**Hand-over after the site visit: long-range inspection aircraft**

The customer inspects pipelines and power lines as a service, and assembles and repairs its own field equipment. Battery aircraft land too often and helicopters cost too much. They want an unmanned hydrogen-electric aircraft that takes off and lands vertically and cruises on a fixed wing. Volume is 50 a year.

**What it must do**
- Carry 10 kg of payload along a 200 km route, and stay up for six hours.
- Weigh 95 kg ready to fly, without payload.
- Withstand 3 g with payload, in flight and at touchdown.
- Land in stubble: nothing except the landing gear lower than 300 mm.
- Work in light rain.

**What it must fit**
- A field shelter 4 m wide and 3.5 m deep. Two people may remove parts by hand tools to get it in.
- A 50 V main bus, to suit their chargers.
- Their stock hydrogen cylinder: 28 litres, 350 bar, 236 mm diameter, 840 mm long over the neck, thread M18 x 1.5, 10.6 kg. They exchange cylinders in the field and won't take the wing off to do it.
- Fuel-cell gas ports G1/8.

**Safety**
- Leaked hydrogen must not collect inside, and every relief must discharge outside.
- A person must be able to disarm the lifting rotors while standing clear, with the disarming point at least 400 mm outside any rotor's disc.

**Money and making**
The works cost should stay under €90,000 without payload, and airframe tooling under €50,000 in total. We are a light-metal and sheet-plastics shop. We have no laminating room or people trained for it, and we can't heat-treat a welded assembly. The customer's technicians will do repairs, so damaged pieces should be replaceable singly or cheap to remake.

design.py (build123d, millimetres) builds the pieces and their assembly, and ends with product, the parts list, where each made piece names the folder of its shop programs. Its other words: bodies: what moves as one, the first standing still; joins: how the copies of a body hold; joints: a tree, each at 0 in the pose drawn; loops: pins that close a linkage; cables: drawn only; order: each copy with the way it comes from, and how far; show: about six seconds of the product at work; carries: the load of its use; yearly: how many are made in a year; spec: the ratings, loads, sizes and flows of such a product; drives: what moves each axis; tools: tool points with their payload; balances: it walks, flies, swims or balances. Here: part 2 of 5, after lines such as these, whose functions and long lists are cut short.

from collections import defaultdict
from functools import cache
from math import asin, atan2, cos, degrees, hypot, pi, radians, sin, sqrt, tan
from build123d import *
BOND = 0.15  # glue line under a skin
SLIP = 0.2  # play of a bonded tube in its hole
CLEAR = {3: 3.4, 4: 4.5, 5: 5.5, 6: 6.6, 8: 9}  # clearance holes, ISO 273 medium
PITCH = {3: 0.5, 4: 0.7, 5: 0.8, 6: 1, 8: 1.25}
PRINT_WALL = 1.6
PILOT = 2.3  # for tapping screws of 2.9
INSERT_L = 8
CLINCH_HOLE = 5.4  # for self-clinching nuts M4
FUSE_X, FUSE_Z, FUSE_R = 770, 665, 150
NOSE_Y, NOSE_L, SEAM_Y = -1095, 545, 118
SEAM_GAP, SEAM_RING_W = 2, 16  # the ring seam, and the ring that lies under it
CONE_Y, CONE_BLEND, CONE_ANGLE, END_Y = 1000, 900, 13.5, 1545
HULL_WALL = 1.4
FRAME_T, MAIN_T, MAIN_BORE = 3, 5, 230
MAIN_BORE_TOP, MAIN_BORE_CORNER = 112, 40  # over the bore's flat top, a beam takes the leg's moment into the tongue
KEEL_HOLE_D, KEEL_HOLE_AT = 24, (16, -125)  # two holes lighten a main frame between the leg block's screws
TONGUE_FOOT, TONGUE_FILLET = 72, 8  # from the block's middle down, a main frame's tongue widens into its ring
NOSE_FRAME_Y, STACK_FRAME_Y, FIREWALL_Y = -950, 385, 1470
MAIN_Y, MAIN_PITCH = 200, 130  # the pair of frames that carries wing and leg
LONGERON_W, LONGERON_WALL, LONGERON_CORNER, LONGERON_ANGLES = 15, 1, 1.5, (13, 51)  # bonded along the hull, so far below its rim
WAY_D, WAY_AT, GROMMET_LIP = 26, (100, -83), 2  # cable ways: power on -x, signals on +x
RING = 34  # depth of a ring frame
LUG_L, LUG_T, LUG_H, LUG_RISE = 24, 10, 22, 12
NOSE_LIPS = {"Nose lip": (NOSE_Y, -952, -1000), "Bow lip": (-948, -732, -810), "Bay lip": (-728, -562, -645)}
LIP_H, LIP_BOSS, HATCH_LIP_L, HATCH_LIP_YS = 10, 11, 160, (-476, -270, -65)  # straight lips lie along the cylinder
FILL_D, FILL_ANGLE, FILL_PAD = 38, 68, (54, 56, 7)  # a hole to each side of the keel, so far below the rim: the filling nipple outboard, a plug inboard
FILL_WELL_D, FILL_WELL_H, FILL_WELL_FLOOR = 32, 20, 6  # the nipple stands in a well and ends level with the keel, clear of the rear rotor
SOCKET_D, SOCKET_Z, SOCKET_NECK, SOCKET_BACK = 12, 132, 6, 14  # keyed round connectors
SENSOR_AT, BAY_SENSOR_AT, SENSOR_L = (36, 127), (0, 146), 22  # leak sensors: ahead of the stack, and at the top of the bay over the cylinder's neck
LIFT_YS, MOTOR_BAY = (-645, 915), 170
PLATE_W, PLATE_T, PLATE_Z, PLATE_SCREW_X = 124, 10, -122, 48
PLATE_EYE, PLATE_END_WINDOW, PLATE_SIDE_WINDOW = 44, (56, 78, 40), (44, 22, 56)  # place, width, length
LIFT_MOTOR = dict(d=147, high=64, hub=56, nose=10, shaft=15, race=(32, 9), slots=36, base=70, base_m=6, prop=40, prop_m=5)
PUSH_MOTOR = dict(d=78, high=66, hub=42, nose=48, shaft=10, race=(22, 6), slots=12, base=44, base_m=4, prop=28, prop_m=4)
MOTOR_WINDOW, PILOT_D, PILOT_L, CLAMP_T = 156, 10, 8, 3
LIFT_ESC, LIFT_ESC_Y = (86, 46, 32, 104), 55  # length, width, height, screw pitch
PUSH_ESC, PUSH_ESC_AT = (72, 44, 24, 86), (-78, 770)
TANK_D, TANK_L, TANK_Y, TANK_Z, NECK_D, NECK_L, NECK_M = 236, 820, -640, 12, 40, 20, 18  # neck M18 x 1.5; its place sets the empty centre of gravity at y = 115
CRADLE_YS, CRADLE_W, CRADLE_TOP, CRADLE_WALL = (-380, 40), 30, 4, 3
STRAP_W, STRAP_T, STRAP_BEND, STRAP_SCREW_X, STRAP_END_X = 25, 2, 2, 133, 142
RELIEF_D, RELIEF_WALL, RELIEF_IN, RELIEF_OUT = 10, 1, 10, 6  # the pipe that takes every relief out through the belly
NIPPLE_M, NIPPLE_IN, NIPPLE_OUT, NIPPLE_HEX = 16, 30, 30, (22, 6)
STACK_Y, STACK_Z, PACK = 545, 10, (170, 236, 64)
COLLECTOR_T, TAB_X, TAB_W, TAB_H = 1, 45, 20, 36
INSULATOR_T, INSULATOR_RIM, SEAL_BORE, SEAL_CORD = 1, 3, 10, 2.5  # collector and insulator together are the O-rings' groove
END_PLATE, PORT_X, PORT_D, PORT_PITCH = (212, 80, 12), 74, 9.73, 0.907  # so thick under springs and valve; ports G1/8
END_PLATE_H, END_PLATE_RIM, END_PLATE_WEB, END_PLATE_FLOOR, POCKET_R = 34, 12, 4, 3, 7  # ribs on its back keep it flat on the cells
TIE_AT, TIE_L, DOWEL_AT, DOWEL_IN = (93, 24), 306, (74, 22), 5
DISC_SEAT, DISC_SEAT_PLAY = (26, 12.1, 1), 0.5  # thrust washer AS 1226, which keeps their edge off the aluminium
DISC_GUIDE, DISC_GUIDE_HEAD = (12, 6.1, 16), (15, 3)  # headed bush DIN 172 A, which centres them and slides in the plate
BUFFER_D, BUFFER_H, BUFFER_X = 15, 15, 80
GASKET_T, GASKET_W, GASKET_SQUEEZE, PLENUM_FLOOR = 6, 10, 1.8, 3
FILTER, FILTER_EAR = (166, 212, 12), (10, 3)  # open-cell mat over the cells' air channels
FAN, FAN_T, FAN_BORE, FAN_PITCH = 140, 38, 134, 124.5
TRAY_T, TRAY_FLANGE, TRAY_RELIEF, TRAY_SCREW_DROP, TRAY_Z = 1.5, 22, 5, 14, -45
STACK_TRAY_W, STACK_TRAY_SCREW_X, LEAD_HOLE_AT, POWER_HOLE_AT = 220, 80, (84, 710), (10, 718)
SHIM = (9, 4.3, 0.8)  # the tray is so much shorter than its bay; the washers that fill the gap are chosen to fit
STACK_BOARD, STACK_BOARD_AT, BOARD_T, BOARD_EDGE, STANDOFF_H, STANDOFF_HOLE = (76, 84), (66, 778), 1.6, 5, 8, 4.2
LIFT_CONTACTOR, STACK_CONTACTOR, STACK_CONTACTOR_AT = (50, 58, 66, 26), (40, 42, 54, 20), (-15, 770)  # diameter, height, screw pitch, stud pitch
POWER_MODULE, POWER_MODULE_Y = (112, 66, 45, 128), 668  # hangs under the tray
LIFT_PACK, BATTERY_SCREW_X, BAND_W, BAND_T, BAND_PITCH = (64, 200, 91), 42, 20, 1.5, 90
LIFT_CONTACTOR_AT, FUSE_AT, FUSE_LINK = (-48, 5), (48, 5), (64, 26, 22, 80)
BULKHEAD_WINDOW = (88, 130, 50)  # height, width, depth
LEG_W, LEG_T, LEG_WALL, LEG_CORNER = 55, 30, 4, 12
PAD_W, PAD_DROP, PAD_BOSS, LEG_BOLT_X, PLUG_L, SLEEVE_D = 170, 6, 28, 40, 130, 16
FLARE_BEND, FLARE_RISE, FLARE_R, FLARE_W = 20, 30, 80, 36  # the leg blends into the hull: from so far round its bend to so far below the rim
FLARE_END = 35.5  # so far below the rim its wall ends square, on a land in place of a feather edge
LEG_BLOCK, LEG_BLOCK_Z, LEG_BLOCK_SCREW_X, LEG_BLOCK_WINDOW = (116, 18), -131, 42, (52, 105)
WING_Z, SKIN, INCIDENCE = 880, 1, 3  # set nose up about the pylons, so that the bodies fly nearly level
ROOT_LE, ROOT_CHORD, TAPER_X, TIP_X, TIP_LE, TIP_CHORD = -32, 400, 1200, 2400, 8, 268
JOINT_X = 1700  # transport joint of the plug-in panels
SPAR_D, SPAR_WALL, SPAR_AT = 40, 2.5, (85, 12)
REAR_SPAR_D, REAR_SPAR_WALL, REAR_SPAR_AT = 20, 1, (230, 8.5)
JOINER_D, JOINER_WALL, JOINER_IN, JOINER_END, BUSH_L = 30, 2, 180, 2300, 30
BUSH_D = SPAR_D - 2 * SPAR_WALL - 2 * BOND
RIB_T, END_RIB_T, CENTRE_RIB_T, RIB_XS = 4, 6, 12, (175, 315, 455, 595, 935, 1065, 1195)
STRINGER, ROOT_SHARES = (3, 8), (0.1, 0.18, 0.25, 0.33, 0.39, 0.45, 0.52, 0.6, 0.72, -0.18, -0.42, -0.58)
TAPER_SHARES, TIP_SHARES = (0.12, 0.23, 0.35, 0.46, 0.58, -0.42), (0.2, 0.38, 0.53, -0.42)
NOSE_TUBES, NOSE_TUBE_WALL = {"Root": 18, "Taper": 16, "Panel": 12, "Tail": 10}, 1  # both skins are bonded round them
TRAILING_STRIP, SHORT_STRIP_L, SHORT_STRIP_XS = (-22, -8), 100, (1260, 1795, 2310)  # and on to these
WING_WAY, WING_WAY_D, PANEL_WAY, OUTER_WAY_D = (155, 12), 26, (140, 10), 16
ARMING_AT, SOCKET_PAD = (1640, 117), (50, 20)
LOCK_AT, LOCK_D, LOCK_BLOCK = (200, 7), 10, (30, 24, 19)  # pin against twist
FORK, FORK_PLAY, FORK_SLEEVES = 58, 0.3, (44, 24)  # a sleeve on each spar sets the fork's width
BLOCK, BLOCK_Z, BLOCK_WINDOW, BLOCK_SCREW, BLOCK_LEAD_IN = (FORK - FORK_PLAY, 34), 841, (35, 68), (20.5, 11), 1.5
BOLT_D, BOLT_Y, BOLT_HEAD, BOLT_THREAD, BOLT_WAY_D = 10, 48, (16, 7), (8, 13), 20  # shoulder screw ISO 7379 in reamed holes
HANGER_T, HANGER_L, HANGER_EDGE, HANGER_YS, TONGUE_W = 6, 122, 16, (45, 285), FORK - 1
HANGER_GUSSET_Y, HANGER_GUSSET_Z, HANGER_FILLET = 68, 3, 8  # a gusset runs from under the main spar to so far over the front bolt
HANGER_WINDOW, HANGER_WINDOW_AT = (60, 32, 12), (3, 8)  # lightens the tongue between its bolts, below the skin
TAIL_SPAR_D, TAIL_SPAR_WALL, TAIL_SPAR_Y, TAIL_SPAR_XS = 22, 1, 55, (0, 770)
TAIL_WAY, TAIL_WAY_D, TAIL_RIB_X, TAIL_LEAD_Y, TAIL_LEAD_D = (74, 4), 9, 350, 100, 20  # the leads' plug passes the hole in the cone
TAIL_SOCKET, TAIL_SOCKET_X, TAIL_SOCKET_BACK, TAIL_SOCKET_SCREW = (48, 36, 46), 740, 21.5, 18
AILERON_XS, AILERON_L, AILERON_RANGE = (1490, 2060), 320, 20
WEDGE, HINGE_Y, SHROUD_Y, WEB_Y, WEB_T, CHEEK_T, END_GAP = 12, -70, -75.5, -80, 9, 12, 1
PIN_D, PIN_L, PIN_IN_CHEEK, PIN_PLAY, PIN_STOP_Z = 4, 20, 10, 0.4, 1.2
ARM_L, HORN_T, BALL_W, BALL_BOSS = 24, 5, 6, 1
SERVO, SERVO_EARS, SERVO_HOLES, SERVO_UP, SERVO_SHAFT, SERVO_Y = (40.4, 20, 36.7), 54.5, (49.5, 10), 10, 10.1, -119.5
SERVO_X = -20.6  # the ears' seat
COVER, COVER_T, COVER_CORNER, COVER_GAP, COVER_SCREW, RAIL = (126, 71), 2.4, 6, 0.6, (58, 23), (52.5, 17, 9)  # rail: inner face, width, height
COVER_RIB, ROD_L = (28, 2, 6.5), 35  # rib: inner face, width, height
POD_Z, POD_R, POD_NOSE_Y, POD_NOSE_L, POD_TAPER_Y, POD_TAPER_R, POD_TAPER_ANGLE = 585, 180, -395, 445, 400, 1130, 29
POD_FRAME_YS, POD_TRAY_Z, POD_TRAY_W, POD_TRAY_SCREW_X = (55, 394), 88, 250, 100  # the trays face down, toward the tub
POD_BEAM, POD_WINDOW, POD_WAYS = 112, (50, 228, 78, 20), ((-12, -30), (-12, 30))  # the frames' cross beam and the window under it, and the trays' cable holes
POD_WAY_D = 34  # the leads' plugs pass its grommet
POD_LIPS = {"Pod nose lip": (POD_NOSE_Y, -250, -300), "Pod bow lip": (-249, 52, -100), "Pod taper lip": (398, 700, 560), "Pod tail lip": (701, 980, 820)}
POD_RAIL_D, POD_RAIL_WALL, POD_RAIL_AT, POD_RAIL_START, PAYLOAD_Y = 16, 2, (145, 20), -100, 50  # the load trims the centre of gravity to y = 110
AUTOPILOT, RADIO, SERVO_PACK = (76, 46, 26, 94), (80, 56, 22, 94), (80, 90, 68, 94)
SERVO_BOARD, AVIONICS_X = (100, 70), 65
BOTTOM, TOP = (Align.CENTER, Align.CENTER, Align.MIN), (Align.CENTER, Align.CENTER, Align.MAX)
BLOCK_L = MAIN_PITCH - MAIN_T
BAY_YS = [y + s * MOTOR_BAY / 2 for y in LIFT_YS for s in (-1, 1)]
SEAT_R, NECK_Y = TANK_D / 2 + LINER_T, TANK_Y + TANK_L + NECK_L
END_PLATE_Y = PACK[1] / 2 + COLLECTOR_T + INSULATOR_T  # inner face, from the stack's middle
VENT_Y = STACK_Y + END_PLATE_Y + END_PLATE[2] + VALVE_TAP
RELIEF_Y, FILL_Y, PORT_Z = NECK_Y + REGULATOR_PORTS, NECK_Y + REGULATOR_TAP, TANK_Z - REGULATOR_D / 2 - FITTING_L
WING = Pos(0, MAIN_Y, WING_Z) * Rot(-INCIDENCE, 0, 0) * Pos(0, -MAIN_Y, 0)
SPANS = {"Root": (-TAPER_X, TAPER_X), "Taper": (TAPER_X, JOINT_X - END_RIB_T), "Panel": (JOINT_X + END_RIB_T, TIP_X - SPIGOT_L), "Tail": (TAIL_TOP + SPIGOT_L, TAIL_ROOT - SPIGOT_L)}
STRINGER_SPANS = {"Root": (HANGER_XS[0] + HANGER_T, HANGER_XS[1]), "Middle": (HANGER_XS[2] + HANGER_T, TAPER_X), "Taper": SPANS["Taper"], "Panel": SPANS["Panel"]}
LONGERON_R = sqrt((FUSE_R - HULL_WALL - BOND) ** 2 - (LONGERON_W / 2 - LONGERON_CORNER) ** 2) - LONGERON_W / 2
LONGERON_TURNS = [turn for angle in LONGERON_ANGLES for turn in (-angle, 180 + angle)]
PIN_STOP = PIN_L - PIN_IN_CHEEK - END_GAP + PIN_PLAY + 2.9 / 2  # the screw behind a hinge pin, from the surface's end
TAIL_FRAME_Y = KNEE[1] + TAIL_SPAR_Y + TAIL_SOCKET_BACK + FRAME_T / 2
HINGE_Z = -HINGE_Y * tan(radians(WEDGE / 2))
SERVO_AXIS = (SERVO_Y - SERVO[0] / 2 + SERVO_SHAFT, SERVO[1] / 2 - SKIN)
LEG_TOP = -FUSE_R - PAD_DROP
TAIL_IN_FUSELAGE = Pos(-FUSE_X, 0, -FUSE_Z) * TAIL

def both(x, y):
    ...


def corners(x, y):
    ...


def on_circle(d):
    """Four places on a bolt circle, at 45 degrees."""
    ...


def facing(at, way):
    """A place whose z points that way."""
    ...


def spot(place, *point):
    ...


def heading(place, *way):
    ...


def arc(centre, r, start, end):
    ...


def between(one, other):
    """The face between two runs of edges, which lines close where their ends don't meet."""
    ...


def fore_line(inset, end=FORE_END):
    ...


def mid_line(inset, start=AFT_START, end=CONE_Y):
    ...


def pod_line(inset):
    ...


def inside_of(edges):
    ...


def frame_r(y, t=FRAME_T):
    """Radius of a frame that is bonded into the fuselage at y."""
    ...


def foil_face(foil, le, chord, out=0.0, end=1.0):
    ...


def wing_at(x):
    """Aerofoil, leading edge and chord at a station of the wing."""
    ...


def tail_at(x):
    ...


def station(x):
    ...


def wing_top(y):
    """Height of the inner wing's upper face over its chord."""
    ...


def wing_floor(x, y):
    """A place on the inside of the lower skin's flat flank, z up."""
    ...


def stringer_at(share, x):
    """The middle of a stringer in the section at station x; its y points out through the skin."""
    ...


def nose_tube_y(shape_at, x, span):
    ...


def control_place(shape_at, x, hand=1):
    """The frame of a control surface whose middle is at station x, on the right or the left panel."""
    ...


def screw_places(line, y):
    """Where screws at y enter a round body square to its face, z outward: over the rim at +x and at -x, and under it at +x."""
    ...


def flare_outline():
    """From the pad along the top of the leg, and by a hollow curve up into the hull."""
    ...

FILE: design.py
def make_leg_fairing():
    with BuildPart() as fairing:
        extrude(flare_outline(), amount=FLARE_W / 2, both=True)
        extrude(offset(flare_outline(), -2, mode=Mode.PRIVATE), amount=FLARE_W / 2 - 4, both=True, mode=Mode.SUBTRACT)
        Cylinder(FUSE_R + BOND, FUSE_R, rotation=(90, 0, 0), mode=Mode.SUBTRACT)
        split(bisect_by=Plane.XY.rotated((0, FLARE_END, 0)), keep=Keep.BOTTOM)
    return fairing.part


LEG_SPACER, LEG_SLEEVE = (PAD_BOSS, LEG_BLOCK_Z - LEG_TOP), (SLEEVE_D, LEG_T - 2 * LEG_WALL - 0.1)  # the sleeves are faced to suit their leg's bore


def make_spacer(d, length):
    with BuildPart() as spacer:
        Cylinder(d / 2, length, align=BOTTOM)
        chamfer(spacer.edges().filter_by(GeomType.CIRCLE), 0.5)
        Hole(CLEAR[8] / 2)
    return spacer.part


# Tubes, all along z from 0


def make_tube(d, wall, length):
    with BuildPart() as tube:
        with BuildSketch():
            Circle(d / 2)
            Circle(d / 2 - wall, mode=Mode.SUBTRACT)
        extrude(amount=length)
    return tube.part


LONGERON_START = BAY_YS[1] - FRAME_T
LONGERON_L = CONE_Y + FRAME_T - LONGERON_START
POD_RAIL = (POD_RAIL_D, POD_RAIL_WALL, POD_FRAME_YS[1] + MAIN_T - POD_RAIL_START)
SPAR, REAR_SPAR = (SPAR_D, SPAR_WALL, 2 * JOINT_X), (REAR_SPAR_D, REAR_SPAR_WALL, 2 * TAPER_X)
JOINER = (JOINER_D, JOINER_WALL, JOINER_END - JOINT_X + JOINER_IN)
TAIL_SPAR = (TAIL_SPAR_D, TAIL_SPAR_WALL, TAIL_SPAR_XS[1] - TAIL_SPAR_XS[0])
SPAR_SLEEVE, REAR_SPAR_SLEEVE = ((d, (d - bore - SLIP) / 2, FORK) for d, bore in zip(FORK_SLEEVES, (SPAR_D, REAR_SPAR_D)))
RELIEF_PIPE = (RELIEF_D, RELIEF_WALL, PORT_Z + RELIEF_IN + FUSE_R + RELIEF_OUT)


def make_longeron():
    with BuildPart() as longeron:
        with BuildSketch():
            RectangleRounded(LONGERON_W, LONGERON_W, LONGERON_CORNER)
            RectangleRounded(LONGERON_W - 2 * LONGERON_WALL, LONGERON_W - 2 * LONGERON_WALL, LONGERON_CORNER - LONGERON_WALL, mode=Mode.SUBTRACT)
        extrude(amount=LONGERON_L)
    return longeron.part


def fitted_length(span):
    """Of a strip or tube between two stations, with room for glue at its ends."""
    return span[1] - span[0] - 1


def make_stringer(span):
    with BuildPart() as stringer:
        Box(*STRINGER, fitted_length(STRINGER_SPANS[span]))
    return stringer.part


def nose_tube(span):
    return NOSE_TUBES[span], NOSE_TUBE_WALL, fitted_length(SPANS[span])


def strip_outline():
    front, back = TRAILING_STRIP
    return [(front, BOND), (back, BOND), (back, wedge_top(back) - BOND), (front, wedge_top(front) - BOND)]


def make_trailing_strip(length):
    with BuildPart() as strip:
        with BuildSketch(Plane.YZ):
            Polygon(*strip_outline(), align=None)
        extrude(amount=length / 2, both=True)
    return strip.part


def make_tail_spar():
    with BuildPart() as spar:
        add(make_tube(*TAIL_SPAR))
        with Locations((0, 0, TAIL_SOCKET_X - TAIL_SPAR_XS[0])):
            Cylinder(CLEAR[5] / 2, 2 * TAIL_SPAR_D, rotation=(0, 90, 0), mode=Mode.SUBTRACT)
    return spar.part


def make_joiner_bush():
    with BuildPart() as bush:
        add(make_tube(BUSH_D, (BUSH_D - JOINER_D - SLIP) / 2, BUSH_L))
        chamfer(bush.edges().filter_by(GeomType.CIRCLE).group_by(Axis.Z)[-1].sort_by(SortBy.RADIUS)[0], 1)  # leads the joiner in
    return bush.part


LOCK_L = 2 * (END_RIB_T + LOCK_BLOCK[0])


def make_lock_pin():
    with BuildPart() as pin:
        Cylinder(LOCK_D / 2, LOCK_L, align=BOTTOM)
        chamfer(pin.edges().filter_by(GeomType.CIRCLE), 1)
        with Locations((0, 0, LOCK_BLOCK[0] / 2)):
            Cylinder(2, 2 * LOCK_D, rotation=(90, 0, 0), mode=Mode.SUBTRACT)  # tapped M4
    return pin.part


def make_lock_block():
    with BuildPart() as block:
        with BuildSketch():
            RectangleRounded(*LOCK_BLOCK[1:], 2)
        extrude(amount=LOCK_BLOCK[0])
        Hole((LOCK_D + SLIP) / 2)
        chamfer(block.edges().filter_by(GeomType.CIRCLE).group_by(SortBy.RADIUS)[-1], 0.6)
        with Locations((0, 0, LOCK_BLOCK[0] / 2)):
            Cylinder(CLEAR[4] / 2, LOCK_BLOCK[1], rotation=(90, 0, 0), mode=Mode.SUBTRACT)
    return block.part


# Frames and ribs: flat, drawn as seen from the nose or from the +x tip


def pierce(d, *points):
    with Locations(*points):
        Circle(d / 2, mode=Mode.SUBTRACT)


def window(x, y, w, h, r):
    with Locations((x, y)):
        RectangleRounded(w, h, r, mode=Mode.SUBTRACT)


def segment(r, floor):
    """The part of a circle above a height, with rounded corners."""
    with BuildSketch() as opening:
        Circle(r)
        split(bisect_by=Plane.XZ.offset(-floor), keep=Keep.BOTTOM)
        fillet([v for v in opening.vertices() if abs(v.Y - floor) < 1e-3], 8)
    return opening.face()


def plate(sketch, t):
    with BuildPart() as flat:
        extrude(sketch.sketch, amount=t, dir=(0, 0, 1))
    return flat.part


def through_ways():
    """Notches for the longerons, and the cable ways."""
    with Locations(*[Rot(0, 0, turn) * Pos(LONGERON_R + LONGERON_W / 2, 0) for turn in LONGERON_TURNS]):
        RectangleRounded(2 * LONGERON_W + SLIP, LONGERON_W + SLIP, LONGERON_CORNER, mode=Mode.SUBTRACT)
    pierce(WAY_D, *both(*WAY_AT))


def pylon_lug(z):
    """The tongue of a main frame that carries the pylon block; z is the height of the body's axis."""
    top = BLOCK_Z - z + BLOCK[1] / 2 + 2
    with Locations((0, top / 2)):
        RectangleRounded(TONGUE_W, top, 4)
    pierce(CLEAR[6], *[(x, BLOCK_Z - z + y) for x, y in corners(*BLOCK_SCREW)])


TRAY_SCREW_Z, PLATE_SCREW_Z, LEG_BLOCK_SCREW_Z = TRAY_Z - TRAY_SCREW_DROP, PLATE_Z + PLATE_T / 2, LEG_BLOCK_Z + LEG_BLOCK[1] / 2
LIFT_CONTACTOR_SCREWS = [(LIFT_CONTACTOR_AT[0], LIFT_CONTACTOR_AT[1] + s * LIFT_CONTACTOR[2] / 2) for s in (1, -1)]
FUSE_SCREWS = [(FUSE_AT[0], FUSE_AT[1] + s * FUSE_LINK[3] / 2) for s in (1, -1)]
TAIL_SOCKET_SCREWS = [spot(TAIL_IN_FUSELAGE, TAIL_SOCKET_X, 0, s * TAIL_SOCKET_SCREW) for s in (1, -1)]


def make_nose_frame():
    with BuildSketch() as frame:
        Circle(frame_r(NOSE_FRAME_Y))
        add(segment(frame_r(NOSE_FRAME_Y) - RING / 2, TRAY_Z + 5), mode=Mode.SUBTRACT)
        pierce(CLEAR[4], *both(BATTERY_SCREW_X, TRAY_SCREW_Z))
    return plate(frame, FRAME_T)


def make_bulkhead():
    with BuildSketch() as frame:
        Circle(frame_r(BAY_YS[0]))
        window(0, *BULKHEAD_WINDOW, 20)
        window(0, -12, 40, 100, 18)
        window(0, -92, 100, 26, 12)
        pierce(44, *both(103, 22))
        pierce(30, *both(90, -66), *both(108, -24))
        pierce(CLEAR[4], *both(BATTERY_SCREW_X, TRAY_SCREW_Z), *LIFT_CONTACTOR_SCREWS, *FUSE_SCREWS)
        pierce(CLEAR[5], *both(PLATE_SCREW_X, PLATE_SCREW_Z))
    return plate(frame, FRAME_T)


def cradle_outline(r, seat, top):
    Circle(r)
    pierce(2 * seat, (0, TANK_Z))
    with Locations((0, top + FUSE_R)):
        Rectangle(3 * FUSE_R, 2 * FUSE_R, mode=Mode.SUBTRACT)


def make_motor_frame():
    with BuildSketch() as frame:
        cradle_outline(frame_r(BAY_YS[1]), TANK_D / 2 + 2, CRADLE_TOP)
        through_ways()
        pierce(CLEAR[5], *both(PLATE_SCREW_X, PLATE_SCREW_Z))
    return plate(frame, FRAME_T)


def make_main_frame():
    r, waist = frame_r(MAIN_Y), BLOCK_Z - FUSE_Z
    foot = sqrt(r * r - (TONGUE_FOOT / 2) ** 2)
    with BuildSketch() as bore:
        with Locations((0, TANK_Z)):
            Circle(MAIN_BORE / 2)
        split(bisect_by=Plane.XZ.offset(-MAIN_BORE_TOP))
        fillet(bore.vertices().group_by(Axis.Y)[-1], MAIN_BORE_CORNER)
    with BuildSketch() as frame:
        Circle(r)
        Polygon(*both(-TONGUE_FOOT / 2, foot), *both(TONGUE_W / 2, waist), align=None)
        fillet([v for v in frame.vertices() if abs(v.Y - foot) < 1e-3], TONGUE_FILLET)
        pylon_lug(FUSE_Z)
        add(bore.sketch, mode=Mode.SUBTRACT)
        through_ways()
        pierce(CLEAR[6], *both(LEG_BLOCK_SCREW_X, LEG_BLOCK_SCREW_Z))
        pierce(KEEL_HOLE_D, *both(*KEEL_HOLE_AT))
        pierce(CLEAR[4], BAY_SENSOR_AT)
    return plate(frame, MAIN_T)


def make_bay_frame():
    with BuildSketch() as frame:
        Circle(frame_r(STACK_FRAME_Y))
        add(segment(frame_r(STACK_FRAME_Y) - RING, TRAY_Z + 2), mode=Mode.SUBTRACT)
        window(0, -86, 132, 36, 16)
        through_ways()
        with PolarLocations(SOCKET_Z, 6, 5, 60, endpoint=True), Locations((0, 0)):
            Circle(9, mode=Mode.SUBTRACT)
        with PolarLocations(SOCKET_Z, 6, 115, 60, endpoint=True):
            Circle(9, mode=Mode.SUBTRACT)
        pierce(SOCKET_D + SLIP, (0, SOCKET_Z))
        pierce(CLEAR[4], *both(STACK_TRAY_SCREW_X, TRAY_SCREW_Z), SENSOR_AT)
        pierce(CLEAR[5], *both(PLATE_SCREW_X, PLATE_SCREW_Z))
    return plate(frame, FRAME_T)


def make_tail_frame():
    with BuildSketch() as frame:
        Circle(frame_r(TAIL_FRAME_Y))
        pierce(130, (22, -36))
        pierce(56, (42, 68))
        pierce(48, (-78, -22))
        pierce(36, (84, 36), (-58, -72))
        pierce(CLEAR[5], *[(p.X, p.Z) for p in TAIL_SOCKET_SCREWS])
    return plate(frame, FRAME_T)


def make_firewall():
    with BuildSketch() as frame:
        Circle(frame_r(FIREWALL_Y))
        Circle(11, mode=Mode.SUBTRACT)
        with PolarLocations(45, 8):
            Circle(10, mode=Mode.SUBTRACT)  # cooling air
        pierce(CLEAR[4], *on_circle(PUSH_MOTOR["base"]))
    return plate(frame, FRAME_T)

def make_pod_frame(lug):
    r = POD_R - HULL_WALL - BOND
    with BuildSketch() as frame:
        add(segment(r, 1))
        if lug:
            pylon_lug(POD_Z)
            window(0, POD_R + 22, 26, 56, 12)
        add(segment(r - 22, POD_BEAM), mode=Mode.SUBTRACT)
        window(0, *POD_WINDOW)
        pierce(32, *both(136, 62))
        pierce(POD_RAIL_D + SLIP, *both(*POD_RAIL_AT))
        pierce(CLEAR[4], *both(POD_TRAY_SCREW_X, POD_TRAY_Z + TRAY_SCREW_DROP))
    return plate(frame, MAIN_T if lug else FRAME_T)


RIB_END = 0.92


def nose_seat(shape_at, x, span):
    """Cuts a rib's nose back to a cradle for the nose tube."""
    y, d = nose_tube_y(shape_at, x, span), NOSE_TUBES[span]
    pierce(d + SLIP, (y, 0))
    with Locations((y + d / 4, 0)):
        Rectangle(2 * d, 4 * d, align=(Align.MAX, Align.CENTER), mode=Mode.SUBTRACT)


def stringer_notches(shares, x):
    with Locations(*[stringer_at(share, x) * Pos(0, STRINGER[1] / 2) for share in shares]):
        Rectangle(STRINGER[0] + SLIP, 2 * STRINGER[1] + SLIP, mode=Mode.SUBTRACT)


def make_wing_rib(centre=False):
    """The one in the centre is a wide land for the left and the right skins, and sits on the spars' sleeves."""
    with BuildSketch() as rib:
        add(foil_face(*wing_at(0), -BOND, RIB_END))
        for d, at in zip(FORK_SLEEVES if centre else (SPAR_D, REAR_SPAR_D), (SPAR_AT, REAR_SPAR_AT)):
            pierce(d + SLIP, at)
        pierce(WING_WAY_D, WING_WAY)
        pierce(18, (15, 6), (192, 10))
        nose_seat(wing_at, 0, "Root")
        if not centre:
            stringer_notches(ROOT_SHARES, 0)
    return plate(rib, CENTRE_RIB_T if centre else RIB_T)


def make_end_rib(spar_d):
    """The two ribs that meet at the transport joint."""
    with BuildSketch() as rib:
        add(foil_face(*wing_at(JOINT_X + (END_RIB_T if spar_d == JOINER_D else 0)), -BOND, RIB_END))
        pierce(spar_d + SLIP, SPAR_AT)
        pierce(SOCKET_D + SLIP, WING_WAY)
        pierce(LOCK_D + SLIP, LOCK_AT)
    return plate(rib, END_RIB_T)


def at_aileron(x):
    return any(abs(x - middle) < AILERON_L / 2 for middle in AILERON_XS)


def make_panel_rib(x):
    """A rib of the tapered wing; ahead of an aileron it ends on the hinge frame."""
    (foil, le, chord), inner = wing_at(x + RIB_T), x < JOINT_X
    with BuildSketch() as rib:
        add(foil_face(foil, le, chord, -BOND, RIB_END))
        pierce((SPAR_D if inner else JOINER_D) + SLIP, SPAR_AT)
        pierce(OUTER_WAY_D, WING_WAY if inner else PANEL_WAY)
        nose_seat(wing_at, x + RIB_T / 2, "Taper" if inner else "Panel")
        stringer_notches(TAPER_SHARES if inner else TIP_SHARES, x + RIB_T / 2)
        if at_aileron(x):
            web = (WEB_Y - WEB_T - BOND / 3) / heading(control_place(wing_at, x), 1, 0, 0).X
            with Locations(Pos(le + chord, 0) * Rot(0, 0, foil[1][1]) * Pos(web, 0)):
                Rectangle(chord, chord, align=(Align.MIN, Align.CENTER), mode=Mode.SUBTRACT)
    return plate(rib, RIB_T)


def make_tail_rib():
    with BuildSketch() as rib:
        add(foil_face(*tail_at(TAIL_RIB_X - RIB_T / 2), -BOND, RIB_END))
        pierce(TAIL_SPAR_D + SLIP, (TAIL_SPAR_Y, 0))
        pierce(TAIL_WAY_D, (TAIL_WAY[0] + 2, TAIL_WAY[1]))
        pierce(16, (110, 0))
        nose_seat(tail_at, TAIL_RIB_X, "Tail")
    return plate(rib, RIB_T)


def make_socket_pad():
    with BuildSketch() as pad:
        RectangleRounded(*SOCKET_PAD, 4)
        pierce(SOCKET_D + SLIP, (0, 0))
    return plate(pad, RIB_T)


TONGUE = station(0).inverse() * WING.inverse() * Pos(0, MAIN_Y, BLOCK_Z) * station(0)  # the middle of the pylon block, in a rib's frame
HANGER_BOLTS = [spot(TONGUE, s * BOLT_Y, 0, 0) for s in (1, -1)]
HANGER_TAPS = [((y, wing_top(y) - SKIN - BOND, HANGER_T / 2), (0, -1, 0), 3, 11) for y in HANGER_YS]


def tap(holes):
    """Tapped holes: mouth, way in, thread, depth of thread. Each is drilled three pitches deeper."""
    for at, way, m, depth in holes:
        with Locations(facing(at, way) * Pos(0, 0, -1)):
            Cylinder(m / 2, depth + 1, align=BOTTOM, mode=Mode.SUBTRACT)
            Cylinder((m - PITCH[m]) / 2, depth + 1 + 3 * PITCH[m], align=BOTTOM, mode=Mode.SUBTRACT)


def hanger_blank(bolt_holes=BOLT_D - 0.4):
    toe, heel = spot(station(0).inverse() * wing_floor(0, HANGER_GUSSET_Y), 0, 0, BOND), spot(TONGUE, -HANGER_L / 2, HANGER_GUSSET_Z, 0)
    with BuildSketch() as hanger:
        add(foil_face(*wing_at(0), -BOND, (HANGER_YS[1] + 12 - ROOT_LE) / ROOT_CHORD))
        with Locations((HANGER_YS[0] - 12 - ROOT_CHORD / 2, 0)):
            Rectangle(ROOT_CHORD, ROOT_CHORD, mode=Mode.SUBTRACT)
        with Locations(TONGUE * Pos(0, -HANGER_EDGE)):
            RectangleRounded(HANGER_L, HANGER_EDGE + WING_Z - BLOCK_Z + 10, 10, align=(Align.CENTER, Align.MIN))
        Polygon(toe, heel, WING_WAY, align=None)
        fillet([hanger.vertices().sort_by_distance(corner)[0] for corner in (toe, heel)], HANGER_FILLET)
        with Locations(TONGUE):
            window(*HANGER_WINDOW_AT, *HANGER_WINDOW)
        pierce(SPAR_D + SLIP, SPAR_AT)
        pierce(REAR_SPAR_D + SLIP, REAR_SPAR_AT)
        pierce(WING_WAY_D, WING_WAY)
        pierce(bolt_holes, *HANGER_BOLTS)
    return plate(hanger, HANGER_T)


def make_hanger():
    with BuildPart() as hanger:
        add(hanger_blank(BOLT_D))
        tap(HANGER_TAPS)
    return hanger.part


def make_prop_clamp(motor):
    with BuildSketch() as clamp:
        Circle(motor["hub"] / 2)
        Circle(PILOT_D / 2, mode=Mode.SUBTRACT)
        pierce(CLEAR[motor["prop_m"]], *on_circle(motor["prop"]))
    return plate(clamp, CLAMP_T)


# Milled blocks, standing on z = 0: size, corner radius, through windows (x, y, width, length, radius),
# plain holes (x, y, diameter), tapped holes from the top (x, y, thread, pitch) and tapped holes in the sides

PLATE_L = MOTOR_BAY - FRAME_T
MOTOR_PLATE = dict(
    size=(PLATE_W, PLATE_L, PLATE_T),
    corner=4,
    windows=[(0, 0, PLATE_EYE, PLATE_EYE, PLATE_EYE / 2 - 4), *[(0, s * PLATE_END_WINDOW[0], *PLATE_END_WINDOW[1:], 7) for s in (1, -1)], *[(s * PLATE_SIDE_WINDOW[0], 0, *PLATE_SIDE_WINDOW[1:], 7) for s in (1, -1)]],
    holes=[(x, y, CLEAR[6]) for x, y in on_circle(LIFT_MOTOR["base"])],
    taps=[(x, y, 4, PITCH[4]) for x, y in both(LIFT_ESC[3] / 2, LIFT_ESC_Y)],
    sides=[((x, s * PLATE_L / 2, PLATE_T / 2), (0, -s, 0), 5, 14.5) for x, s in corners(PLATE_SCREW_X, 1)],
)
PYLON_BLOCK = dict(
    size=(BLOCK[0], BLOCK_L, BLOCK[1]),
    corner=2,
    windows=[(0, 0, *BLOCK_WINDOW, 7)],
    holes=[],
    taps=[],
    sides=[((x, s * BLOCK_L / 2, BLOCK[1] / 2 + z), (0, -s, 0), 6, 18) for x, z in corners(*BLOCK_SCREW) for s in (1, -1)],
)
BLOCK_BOLTS = [(BLOCK[0] / 2, s * BOLT_Y, BLOCK[1] / 2) for s in (1, -1)]
GEAR_BLOCK = dict(
    size=(LEG_BLOCK[0], BLOCK_L, LEG_BLOCK[1]),
    corner=4,
    windows=[(0, 0, *LEG_BLOCK_WINDOW, 10)],
    holes=[],
    taps=[(x, y, 8, PITCH[8]) for x, y in both(LEG_BOLT_X, 0)],
    sides=[((x, s * BLOCK_L / 2, LEG_BLOCK[1] / 2), (0, -s, 0), 6, 18) for x, s in corners(LEG_BLOCK_SCREW_X, 1)],
)
VALVE_ROOM, SPRING_ROOM = END_PLATE[1] / 2 - END_PLATE_RIM, (DISC_SEAT[0] + DISC_SEAT_PLAY) / 2  # clear round the port, and round each rod
STACK_END = dict(
    size=(*END_PLATE[:2], END_PLATE_H),
    corner=6,
    windows=[],
    pockets=[
        (0, (VALVE_ROOM + END_PLATE_WEB / 2) / 2, 2 * (PORT_X - VALVE_ROOM - END_PLATE_WEB), VALVE_ROOM - END_PLATE_WEB / 2, POCKET_R, END_PLATE_FLOOR),
        (PORT_X, 0, 2 * VALVE_ROOM, 2 * VALVE_ROOM, POCKET_R, END_PLATE[2]),
        (TIE_AT[0] + SPRING_ROOM / 2, 0, 3 * SPRING_ROOM, 2 * (TIE_AT[1] + SPRING_ROOM), SPRING_ROOM, END_PLATE[2]),
    ],
    holes=[(x, y, DISC_GUIDE[0] + SLIP) for x, y in corners(*TIE_AT)] + [(x, y, PIN_D + 0.1) for x, y in both(*DOWEL_AT)],
    taps=[(PORT_X, 0, PORT_D, PORT_PITCH)],
    sides=[((x, s * END_PLATE[1] / 2, END_PLATE[2] / 2), (0, -s, 0), 4, 11.5) for x, s in corners(BUFFER_X, 1)],
)
SOCKET_BORE_Y = TAIL_SOCKET[1] / 2 - TAIL_SOCKET_BACK  # the bore lies toward the front, so that the rear wall takes the thread
SPAR_SOCKET = dict(
    size=TAIL_SOCKET,
    corner=4,
    windows=[],
    holes=[(0, SOCKET_BORE_Y, TAIL_SPAR_D + SLIP)],
    taps=[],
    sides=[((x, TAIL_SOCKET[1] / 2, TAIL_SOCKET[2] / 2), (0, -1, 0), 5, 14.5) for x in (-TAIL_SOCKET_SCREW, 0, TAIL_SOCKET_SCREW)],
)


def make_block(size, corner, windows, holes, taps, sides, pockets=()):
    """A pocket is a window that leaves a floor, and has a twin half a turn away."""
    with BuildPart() as block:
        with BuildSketch():
            RectangleRounded(*size[:2], corner)
            for opening in windows:
                window(*opening)
            for x, y, d, *_ in holes + taps:
                pierce(d, (x, y))
        extrude(amount=size[2])
        for x, y, *opening, floor in pockets:
            with BuildSketch(Plane.XY.offset(floor)), Locations((x, y), (-x, -y)):
                RectangleRounded(*opening)
            extrude(amount=size[2], mode=Mode.SUBTRACT)
        tap(sides)
    return block.part


def make_pylon_block():
    with BuildPart() as block:
        add(make_block(**PYLON_BLOCK))
        chamfer(block.faces().sort_by(Axis.Z)[-1].outer_wire().edges(), BLOCK_LEAD_IN)  # leads the fork on
        with Locations(*BLOCK_BOLTS):
            Cylinder(BOLT_D / 2, 3 * FORK, rotation=(0, 90, 0), mode=Mode.SUBTRACT)
    return block.part


def make_tail_socket():
    with BuildPart() as socket:
        add(make_block(**SPAR_SOCKET))
        with Locations((0, SOCKET_BORE_Y, TAIL_SOCKET[2] / 2)):
            Cylinder(CLEAR[5] / 2, TAIL_SOCKET[1], rotation=(90, 0, 0), align=BOTTOM, mode=Mode.SUBTRACT)
    return socket.part


# Trays: top face on z = 0, a flange down at each end. Width, length, flange screws' x, holes (x, y, diameter), flanges along the sides

STACK_TRAY_Y = (STACK_FRAME_Y + BAY_YS[2] - SHIM[2]) / 2
BATTERY_TRAY_Y = (NOSE_FRAME_Y + BAY_YS[0]) / 2


def board_holes(size, x=0, y=0):
    return [(x + u, y + v) for u, v in corners(size[0] / 2 - BOARD_EDGE, size[1] / 2 - BOARD_EDGE)]


def ears(x, y, pitch):
    return [(x, y + s * pitch / 2) for s in (1, -1)]


BUFFERS = [(x, STACK_Y + y) for x, y in corners(BUFFER_X, END_PLATE_Y + END_PLATE[2] / 2)]
FAN_SCREWS = [(x, STACK_Y + y) for x, y in corners(FAN_PITCH / 2, FAN_PITCH / 2)]
STACK_NUTS = ears(*PUSH_ESC_AT, PUSH_ESC[3]) + ears(*STACK_CONTACTOR_AT, STACK_CONTACTOR[2])
MODULE_NUTS = both(POWER_MODULE[3] / 2, POWER_MODULE_Y)
STACK_WAYS = [LEAD_HOLE_AT, POWER_HOLE_AT, (-PORT_X, VENT_Y)]
POD_NUTS = [p for s in (-1, 1) for p in ears(s * AVIONICS_X, 0, AUTOPILOT[3])]
STACK_TRAY_HOLES = [(0, STACK_Y, FAN_BORE), *[(*p, WAY_D) for p in STACK_WAYS], *[(*p, CLEAR[4]) for p in BUFFERS + FAN_SCREWS], *[(*p, CLINCH_HOLE) for p in STACK_NUTS + MODULE_NUTS], *[(*p, STANDOFF_HOLE) for p in board_holes(STACK_BOARD, *STACK_BOARD_AT)]]
STACK_TRAY = (STACK_TRAY_W, BAY_YS[2] - STACK_FRAME_Y - FRAME_T - SHIM[2], STACK_TRAY_SCREW_X, [(x, y - STACK_TRAY_Y, d) for x, y, d in STACK_TRAY_HOLES], True)
BATTERY_TRAY = (2 * LIFT_PACK[0], BAY_YS[0] - NOSE_FRAME_Y - FRAME_T, BATTERY_SCREW_X, [(x, y, 36) for x, y in [*corners(LIFT_PACK[0] / 2, 78), *both(LIFT_PACK[0] / 2, 0)]])
POD_TRAY = (POD_TRAY_W, BLOCK_L, POD_TRAY_SCREW_X, [*[(*p, POD_WAY_D) for p in POD_WAYS], *[(*p, CLINCH_HOLE) for p in POD_NUTS], *[(*p, STANDOFF_HOLE) for p in board_holes(SERVO_BOARD, AVIONICS_X)]])


def channel(plane, span):
    with BuildSketch(plane) as section:
        RectangleRounded(span, 4 * TRAY_FLANGE, 2 * TRAY_T, align=(Align.CENTER, Align.MAX))
        with Locations((0, -TRAY_T)):
            RectangleRounded(span - 2 * TRAY_T, 4 * TRAY_FLANGE, TRAY_T, align=(Align.CENTER, Align.MAX), mode=Mode.SUBTRACT)
        Rectangle(2 * span, 2 * TRAY_FLANGE, mode=Mode.INTERSECT)
    return section.sketch


def make_tray(width, length, screw_x, holes, sides=False):
    with BuildPart() as tray:
        extrude(channel(Plane.YZ, length), amount=width / 2 - sides * TRAY_RELIEF, both=True)
        if sides:
            extrude(channel(Plane.XZ, width), amount=length / 2 - TRAY_RELIEF, both=True)
        for x, y, d in holes:
            with Locations((x, y)):
                Hole(d / 2)
        with Locations(*[(x, 0, -TRAY_SCREW_DROP) for x in (screw_x, -screw_x)]):
            Cylinder(CLINCH_HOLE / 2, 2 * length, rotation=(90, 0, 0), mode=Mode.SUBTRACT)
    return tray.part


def make_board(size):
    with BuildSketch() as board:
        RectangleRounded(*size, 3)
        pierce(3.2, *board_holes(size))
    return plate(board, BOARD_T)


# Hydrogen bay


def make_cradle():
    r = frame_r(MAIN_Y)
    with BuildPart() as cradle:
        with BuildSketch():
            cradle_outline(r, SEAT_R, CRADLE_TOP)
            through_ways()
        extrude(amount=CRADLE_W)
        with BuildSketch() as pockets:
            cradle_outline(r - CRADLE_WALL, SEAT_R + CRADLE_WALL, -LONGERON_R * sin(radians(LONGERON_ANGLES[0])) - LONGERON_W)
            with Locations(*[Rot(0, 0, turn) * Pos(LONGERON_R, 0) for turn in LONGERON_TURNS]):
                Rectangle(LONGERON_W + 2 * CRADLE_WALL, LONGERON_W + 2 * CRADLE_WALL, mode=Mode.SUBTRACT)
        for z in (0, (CRADLE_W + CRADLE_WALL) / 2):
            extrude(Pos(0, 0, z) * pockets.sketch, amount=(CRADLE_W - CRADLE_WALL) / 2, mode=Mode.SUBTRACT)
        with Locations(*[facing((x, y, CRADLE_W / 2), (0, 1, 0)) for x, y in both(STRAP_SCREW_X, CRADLE_TOP)]):
            Cylinder(3, INSERT_L + 5, align=TOP, mode=Mode.SUBTRACT)  # for heat-set inserts M5
    return cradle.part


def make_strap():
    def line(out, bend):
        foot = (SEAT_R + STRAP_T + STRAP_BEND, CRADLE_TOP + STRAP_T + STRAP_BEND)
        heel = arc(foot, bend, 270, 180)
        half = [Edge.make_line((STRAP_END_X, foot[1] - bend), heel @ 0), heel, Edge.make_line(heel @ 1, (SEAT_R + out, TANK_Z))]
        return half + [arc((0, TANK_Z), SEAT_R + out, 0, 90)]

    with BuildPart() as strap:
        extrude(between(line(0, STRAP_BEND + STRAP_T), line(STRAP_T, STRAP_BEND)), amount=STRAP_W / 2, both=True)
        mirror(about=Plane.YZ)
        with Locations(*both(STRAP_SCREW_X, CRADLE_TOP)):
            Cylinder(CLEAR[5] / 2, 4 * STRAP_T, rotation=(90, 0, 0), mode=Mode.SUBTRACT)
    return strap.part


TAB_HOLE = (-TAB_X, PACK[2] / 2 + TAB_H - TAB_W / 2)


def pack_holes():
    pierce(SEAL_BORE + 2 * SEAL_CORD + SLIP, *both(PORT_X, 0))
    pierce(PIN_D + SLIP, *both(*DOWEL_AT))


def make_insulator():
    with BuildSketch() as insulator:
        with Locations((0, INSULATOR_RIM)):
            RectangleRounded(PACK[0] + 2 * INSULATOR_RIM, END_PLATE[1], 2)
        pack_holes()
    return plate(insulator, INSULATOR_T)


def make_collector():
    with BuildSketch() as collector:
        RectangleRounded(PACK[0], PACK[2], 2)
        with Locations((-TAB_X, PACK[2] / 2)):
            RectangleRounded(TAB_W, 2 * TAB_H, 4)
        pierce(CLEAR[4], TAB_HOLE)
        pack_holes()
    return plate(collector, COLLECTOR_T)


PLENUM_H = STACK_Z - PACK[2] / 2 - TRAY_Z - GASKET_T + GASKET_SQUEEZE


def make_plenum():
    with BuildPart() as plenum:
        with BuildSketch():
            RectangleRounded(*PACK[:2], 4)
        extrude(amount=PLENUM_H)
        with BuildSketch(Plane.XY.offset(PLENUM_FLOOR)):
            RectangleRounded(PACK[0] - 2 * PRINT_WALL, PACK[1] - 2 * PRINT_WALL, 3)
        extrude(amount=PLENUM_H - PLENUM_FLOOR - PRINT_WALL, mode=Mode.SUBTRACT)
        with BuildSketch(Plane.XY.offset(PLENUM_H)):
            RectangleRounded(PACK[0] - 2 * GASKET_W, PACK[1] - 2 * GASKET_W, 3)
        extrude(amount=-PRINT_WALL, mode=Mode.SUBTRACT)
        Hole(FAN_BORE / 2)
        with Locations(*corners(FAN_PITCH / 2, FAN_PITCH / 2)):
            Hole(CLEAR[4] / 2)
    return plenum.part


def make_gasket():
    with BuildSketch() as gasket:
        RectangleRounded(*PACK[:2], 4)
        window(0, 0, PACK[0] - 2 * GASKET_W, PACK[1] - 2 * GASKET_W, 3)
    return plate(gasket, GASKET_T)


FILTER_TOP = PACK[2] / 2 + FILTER[2]  # from the stack's middle
FILTER_SCREWS = corners(BUFFER_X, END_PLATE_Y + END_PLATE[2] / 2)


def make_filter():
    with BuildSketch() as mat:
        RectangleRounded(*FILTER[:2], 2)
    return plate(mat, FILTER[2])


def make_filter_frame():
    """Holds the mat down on the cells; its ears reach over the insulators to the end plates."""
    width, thick = FILTER_EAR
    with BuildPart() as frame:
        with BuildSketch(Plane.XY.offset(FILTER_TOP)):
            RectangleRounded(FILTER[0] + 2 * PRINT_WALL, FILTER[1] + 2 * PRINT_WALL, 2 + PRINT_WALL)
            RectangleRounded(*FILTER[:2], 2, mode=Mode.SUBTRACT)
        extrude(amount=SLIP - FILTER[2])
        with BuildSketch(Plane.XY.offset(FILTER_TOP)):
            RectangleRounded(FILTER[0] + 2 * PRINT_WALL, FILTER[1] + 2 * PRINT_WALL, 2 + PRINT_WALL)
            with GridLocations(FILTER[0] / 3, FILTER[1] / 4, 3, 4):
                RectangleRounded(FILTER[0] / 3 - thick, FILTER[1] / 4 - thick, 4, mode=Mode.SUBTRACT)
            with Locations(*both(BUFFER_X, 0)):
                SlotCenterToCenter(2 * FILTER_SCREWS[0][1], width, rotation=90)
        extrude(amount=thick)
        with Locations(*[(x, y, FILTER_TOP) for x, y in FILTER_SCREWS]):
            Cylinder(width / 2, FILTER_TOP - END_PLATE[1] / 2, align=TOP)
            Hole(CLEAR[4] / 2)
    return frame.part


def make_fill_boss():
    """Bonded inside the flank, whose face is z = 0; its cup fills the hole, and the nipple sits on the cup's floor."""
    width, length, depth = FILL_PAD
    with BuildPart() as boss:
        with BuildSketch(Plane.XY.offset(-depth)):
            RectangleRounded(width, length, 8)
        extrude(amount=depth)
        with Locations((0, 0, -FUSE_R)):
            Cylinder(FUSE_R - HULL_WALL - BOND, 2 * length, rotation=(90, 0, 0), mode=Mode.INTERSECT)
        Cylinder((FILL_D - 2 * SLIP) / 2, FILL_WELL_H + FILL_WELL_FLOOR, align=TOP)
        Cylinder(FILL_WELL_D / 2, FILL_WELL_H, align=TOP, mode=Mode.SUBTRACT)
        Hole((NIPPLE_M + 2 * SLIP) / 2)
    return boss.part


def make_outlet():
    r, top = FAN_BORE / 2 - BOND, TRAY_Z - TRAY_T - FAN_T - 0.5
    with BuildPart() as outlet:
        with BuildSketch(Plane.XY.offset(top)):
            Circle(r)
            Circle(r - PRINT_WALL, mode=Mode.SUBTRACT)
        extrude(amount=-FUSE_R)
        with BuildSketch(Plane.XY.offset(top - 40)):
            with GridLocations(12, 0, 11, 1):
                Rectangle(PRINT_WALL, FAN_BORE)  # vanes that keep fingers out
            Circle(r - 1, mode=Mode.INTERSECT)
        extrude(amount=-FUSE_R)
        Cylinder(FUSE_R, 2 * FAN, rotation=(90, 0, 0), mode=Mode.INTERSECT)
    return outlet.part


def make_lug(r):
    """Bonded under a shell's rim at +x; its insert takes the screw of the shell that meets it."""
    with BuildPart() as lug:
        Cylinder(r - HULL_WALL - BOND, LUG_L, rotation=(90, 0, 0))
        with Locations((r - HULL_WALL - LUG_T - 1, 0, 0)):
            Box(r, LUG_L, 2 * LUG_H, align=(Align.MIN, Align.CENTER, Align.CENTER), mode=Mode.INTERSECT)
        with Locations(Rot(0, 90 - degrees(asin(LUG_RISE / r)), 0) * Pos(0, 0, r)):
            Cylinder(2.5, 2 * LUG_T + 8, mode=Mode.SUBTRACT)  # for a heat-set insert M4
    return lug.part


def straight_line(inset):
    return mid_line(inset, -HATCH_LIP_L, HATCH_LIP_L)


LIPS = {name: (line, *lip) for line, lips in ((fore_line, NOSE_LIPS), (pod_line, POD_LIPS)) for name, lip in lips.items()}
LIPS["Hatch lip"] = (straight_line, -HATCH_LIP_L / 2, HATCH_LIP_L / 2, 0)
TIP_LIPS = ("Nose lip", "Pod nose lip", "Pod tail lip")


def make_lip(name):
    """Half is bonded under a shell's rim, and half locates the shell that meets it. A side lip serves either side, so it has two bosses."""
    (line, start, end, y), outer = LIPS[name], HULL_WALL + BOND
    places = screw_places(line, y)[:2] if name in TIP_LIPS else screw_places(line, y)[::2]
    with BuildPart() as bosses:
        with Locations(*places):
            Cylinder(LIP_BOSS / 2, outer + LUG_T, align=TOP)
    with BuildPart() as lip:
        with Locations((0 if name in TIP_LIPS else POD_R, start, 0)):
            Box(2 * POD_R, end - start, 2 * LIP_H, align=(Align.CENTER, Align.MIN, Align.CENTER))
        revolve(inside_of(line(outer + PRINT_WALL)).rotate(Axis.Y, 90), Axis.Y, mode=Mode.SUBTRACT)
        add(bosses.part)
        revolve(inside_of(line(outer)).rotate(Axis.Y, 90), Axis.Y, mode=Mode.INTERSECT)
        with Locations(*places):
            Cylinder(2.5, 2 * LUG_T + 8, mode=Mode.SUBTRACT)  # for a heat-set insert M4
    return lip.part


def make_seam_ring():
    """Laps both hulls at the ring seam, bridges the longerons, and carries the edges of nose hatch and saddle."""
    r = frame_r(SEAM_Y)
    bridges = [Rot(0, 0, turn) * Pos(LONGERON_R + LONGERON_W / 2, 0) for turn in LONGERON_TURNS]
    with BuildSketch() as ring:
        Circle(r)
        Circle(r - PRINT_WALL, mode=Mode.SUBTRACT)
        with Locations(*bridges):
            RectangleRounded(2 * (LONGERON_W + PRINT_WALL), LONGERON_W + 2 * PRINT_WALL, LONGERON_CORNER + PRINT_WALL)
            RectangleRounded(2 * LONGERON_W + SLIP, LONGERON_W + SLIP, LONGERON_CORNER, mode=Mode.SUBTRACT)
        Circle(r, mode=Mode.INTERSECT)
    return plate(ring, SEAM_RING_W)


# Control surfaces and their drives


def wedge_top(y):
    return -y * tan(radians(WEDGE))


def surface_section(out):
    """Round nose and two flanks, so far outside the skins' inner faces."""
    r, end = HINGE_Z + out, 0 if out > 0 else -10
    nose = arc((HINGE_Y, HINGE_Z), r, 270, 90 - WEDGE)
    upper = [nose, Edge.make_line(nose @ 1, (end, wedge_top(end) + out / cos(radians(WEDGE))))]
    return station(0) * between(upper, [Edge.make_line(nose @ 0, (end, -out))])

def make_surface(length):
    link = (HINGE_Y, HINGE_Z - ARM_L)
    with BuildPart() as surface:
        extrude(surface_section(SKIN), amount=length / 2, both=True)
        for s in (1, -1):
            extrude(Pos(s * 10, 0, 0) * surface_section(-0.1), amount=length / 2 - 10 - PIN_L - 4, dir=(s, 0, 0), mode=Mode.SUBTRACT)
            with Locations(facing((s * length / 2, HINGE_Y, HINGE_Z), (s, 0, 0))):
                Cylinder(PIN_D, END_GAP - 0.3, align=BOTTOM)  # thrust face
                Cylinder((PIN_D + SLIP) / 2, 2 * (PIN_L + 1), mode=Mode.SUBTRACT)  # with its screw out, the pin slides right in
            with Locations((s * (length / 2 - 4), HINGE_Y, HINGE_Z)):
                Box(4, 2, 2 * HINGE_Z, align=TOP, mode=Mode.SUBTRACT)  # for a scriber to slide it
            with Locations((s * (length / 2 - PIN_STOP), HINGE_Y, PIN_STOP_Z)):
                Cylinder(3, HINGE_Z, align=TOP, mode=Mode.SUBTRACT)
                Cylinder(PILOT / 2, 13.5, align=BOTTOM, mode=Mode.SUBTRACT)
            with Locations(facing((s * length / 2, -52, wedge_top(-52) / 2), (s, 0, 0))):
                Cylinder(4, 3 * PIN_L, mode=Mode.SUBTRACT)  # lets the powder out
        with BuildSketch(Plane.YZ.offset(-BALL_W / 2 - BALL_BOSS)):
            Polygon((HINGE_Y + 2, 0), (link[0] - 4.5, link[1] + 2), (link[0] + 3, link[1] - 4), (HINGE_Y + 32, 0), align=None)
            with Locations(link):
                Circle(5)
        extrude(amount=-HORN_T)
        with Locations(facing((-BALL_W / 2, *link), (1, 0, 0))):
            Cylinder(2.6, BALL_BOSS, align=TOP)
            Cylinder(3.2 / 2, 3 * HORN_T, mode=Mode.SUBTRACT)
    return surface.part


def make_hinge_frame(length):
    front, back, half = SERVO_Y - COVER[1] / 2 + 3, -24, length / 2 + END_GAP
    with BuildPart() as frame:
        with BuildSketch(Plane.YZ):
            Polygon((WEB_Y - WEB_T, BOND), (back, BOND), (back, wedge_top(back) - BOND), (WEB_Y - WEB_T, wedge_top(WEB_Y - WEB_T) - BOND), align=None)
        extrude(amount=half + CHEEK_T, both=True)
        with Locations((0, WEB_Y, 0)):
            Box(2 * half, -2 * WEB_Y, -WEB_Y, align=(Align.CENTER, Align.MIN, Align.CENTER), mode=Mode.SUBTRACT)
        with Locations(*[(x, y, BOND) for x, y in both(RAIL[0] + RAIL[1] / 2, front)]):
            Box(RAIL[1], WEB_Y - 1 - front, RAIL[2], align=(Align.CENTER, Align.MIN, Align.MIN))
        with Locations(*[(x, SERVO_Y + y) for x, y in corners(*COVER_SCREW)]):
            Hole(PILOT / 2)
        with Locations((0, HINGE_Y, HINGE_Z)):
            Cylinder((PIN_D + SLIP) / 2, 2 * (half + PIN_IN_CHEEK + PIN_PLAY), rotation=(0, 90, 0), mode=Mode.SUBTRACT)
    return frame.part


SERVO_SCREWS = [(SERVO_X, SERVO_Y + y, SERVO_AXIS[1] + z) for y, z in corners(SERVO_HOLES[0] / 2, SERVO_HOLES[1] / 2)]


def make_servo_cover():
    with BuildPart() as cover:
        with BuildSketch(Plane.XY.offset(BOND)):
            with Locations((0, SERVO_Y)):
                RectangleRounded(*COVER, COVER_CORNER)
            window(-BALL_W + 0.5, SERVO_AXIS[0], 9, 27, 2)  # the arm swings in it
            pierce(CLEAR[3], *[(x, SERVO_Y + y) for x, y in corners(*COVER_SCREW)])
        extrude(amount=-COVER_T)
        chamfer(cover.faces().sort_by(Axis.Z)[0].outer_wire().edges(), 1)
        with BuildSketch(Plane.XY.offset(-SKIN)):
            with Locations((0, SERVO_Y)):
                Rectangle(2 * RAIL[0], 2 * COVER_RIB[0])
        extrude(amount=COVER_T, mode=Mode.SUBTRACT)
        with Locations(*[(0, SERVO_Y + s * (COVER_RIB[0] + COVER_RIB[1] / 2), 0) for s in (1, -1)]):
            Box(2 * RAIL[0] - 1, *COVER_RIB[1:], align=BOTTOM)
        with Locations(*[(SERVO_X, SERVO_Y + s * (SERVO[0] / 2 + 5), -SKIN) for s in (1, -1)]):
            Box(10, 9.4, SERVO[1] - 1, align=(Align.MAX, Align.CENTER, Align.MIN))
        with Locations(*SERVO_SCREWS):
            Cylinder(PILOT / 2, 24, rotation=(0, 90, 0), mode=Mode.SUBTRACT)
    return cover.part


# Bought units


def make_servo_case():
    mid = SERVO_SHAFT - SERVO[0] / 2
    with BuildPart() as case:
        with BuildSketch(Plane.XY.offset(SERVO_UP)):
            with Locations((mid, 0)):
                RectangleRounded(*SERVO[:2], 1)
        extrude(amount=-SERVO[2])
        with BuildSketch():
            with Locations((mid, 0)):
                RectangleRounded(SERVO_EARS, SERVO[1], 1.6)
            pierce(4.4, *[(mid + x, y) for x, y in corners(SERVO_HOLES[0] / 2, SERVO_HOLES[1] / 2)])
        extrude(amount=2.5)
        with Locations((0, 0, SERVO_UP)):
            Cylinder(6.5, 1.6, align=BOTTOM)
            Cylinder(3, 6, mode=Mode.SUBTRACT)
    return case.part


def make_servo_arm():
    """The output shaft with the alloy arm that is screwed on its 25-tooth spline."""
    face = -SERVO_X - BALL_W / 2
    with BuildPart() as arm:
        with Locations((0, 0, face - BALL_BOSS)):
            Cylinder(5.9 / 2, face - BALL_BOSS - SERVO_UP + 2.9, align=TOP)
        with BuildSketch(Plane.XY.offset(face - BALL_BOSS)):
            Circle(5.5)
            with Locations((0, ARM_L / 2)):
                SlotCenterToCenter(ARM_L, 8, rotation=90)
        extrude(amount=-4.8)
        with Locations((0, ARM_L, face)):
            Cylinder(2.6, BALL_BOSS, align=TOP)
            Hole(1.5)
    return arm.part


ROD_END_FEMALE_D = 3  # bore in the ball (H7)
ROD_END_FEMALE_TH = 3  # thread
ROD_END_FEMALE_B = 6  # ball width
ROD_END_FEMALE_C = 4.5  # eye width
ROD_END_FEMALE_HEAD = 12  # eye diameter
ROD_END_FEMALE_BALL = 7.94  # ball diameter
ROD_END_FEMALE_H = 21  # ball's centre to the end of the shank
ROD_END_FEMALE_TL = 10  # thread length
ROD_END_FEMALE_NECK = 6.5  # shank diameter
ROD_END_FEMALE_AF = 7  # hexagon across flats
ROD_END_FEMALE_HEX = 3  # hexagon length


def make_rod_end_female_body():
    with BuildPart() as body:
        with Locations(Location((0, 0, 0), (90, 0, 0))):
            Cylinder(ROD_END_FEMALE_HEAD / 2, ROD_END_FEMALE_C)
        fillet(body.edges().filter_by(GeomType.CIRCLE), ROD_END_FEMALE_C * 0.15)
        with Locations((0, 0, -ROD_END_FEMALE_H)):
            Cylinder(ROD_END_FEMALE_NECK / 2, ROD_END_FEMALE_H - ROD_END_FEMALE_BALL / 4 - ROD_END_FEMALE_HEAD / 4, align=(Align.CENTER, Align.CENTER, Align.MIN))
        with BuildSketch(Plane.XY.offset(-ROD_END_FEMALE_H)):
            RegularPolygon(ROD_END_FEMALE_AF / 2, 6, major_radius=False)
        extrude(amount=ROD_END_FEMALE_HEX)
        with Locations((0, 0, -ROD_END_FEMALE_H)):
            Cylinder(ROD_END_FEMALE_TH / 2, ROD_END_FEMALE_TL, align=(Align.CENTER, Align.CENTER, Align.MIN), mode=Mode.SUBTRACT)  # tapped
        with Locations(Location((0, ROD_END_FEMALE_C / 2, 0), (90, 0, 0)), Location((0, -ROD_END_FEMALE_C / 2, 0), (90, 0, 0))):
            Cylinder(ROD_END_FEMALE_BALL * 0.35 + ROD_END_FEMALE_HEAD * 0.15, ROD_END_FEMALE_C * 0.1, mode=Mode.SUBTRACT)  # the race lies a little below the eye's faces
        Sphere(ROD_END_FEMALE_BALL / 2 + 0.03, mode=Mode.SUBTRACT)
    return body.part


def make_rod_end_female_ball():
    with BuildPart() as ball:
        Sphere(ROD_END_FEMALE_BALL / 2)
        Box(ROD_END_FEMALE_BALL, ROD_END_FEMALE_B, ROD_END_FEMALE_BALL, mode=Mode.INTERSECT)
        with Locations(Location((0, 0, 0), (90, 0, 0))):
            Cylinder(ROD_END_FEMALE_D / 2, ROD_END_FEMALE_B, mode=Mode.SUBTRACT)
    return ball.part


MOTOR_BASE, BELL_TOP, BELL_WALL, MAGNET_T = 12, 6, 2.5, 3


def race_heights(motor):
    return 4, motor["high"] - BELL_TOP - 0.1 - motor["race"][1]


def make_stator(motor):
    """Base, bearing tube and wound laminations; the mounting face is z = 0."""
    r, (race_d, race_t), top = motor["d"] / 2 - BELL_WALL - MAGNET_T - 0.6, motor["race"], motor["high"] - BELL_TOP - 1
    with BuildPart() as stator:
        Cylinder(r, MOTOR_BASE, align=BOTTOM)
        Cylinder(race_d / 2 + 3, top, align=BOTTOM)
        with BuildSketch(Plane.XY.offset(MOTOR_BASE + 8)):
            Circle(r)
            with PolarLocations(r * 0.86, motor["slots"]):
                Rectangle(r * 0.32, 2.5, mode=Mode.SUBTRACT)
        extrude(amount=top - MOTOR_BASE - 12)
        low, high = race_heights(motor)
        with Locations((0, 0, low - 1)):
            Cylinder(race_d / 2 - 3, top, align=BOTTOM, mode=Mode.SUBTRACT)
        with Locations((0, 0, low), (0, 0, high)):
            Cylinder(race_d / 2, race_t, align=BOTTOM, mode=Mode.SUBTRACT)
        with Locations(*on_circle(motor["base"])):
            Cylinder(motor["base_m"] / 2, MOTOR_BASE - 1, align=BOTTOM, mode=Mode.SUBTRACT)
    return stator.part
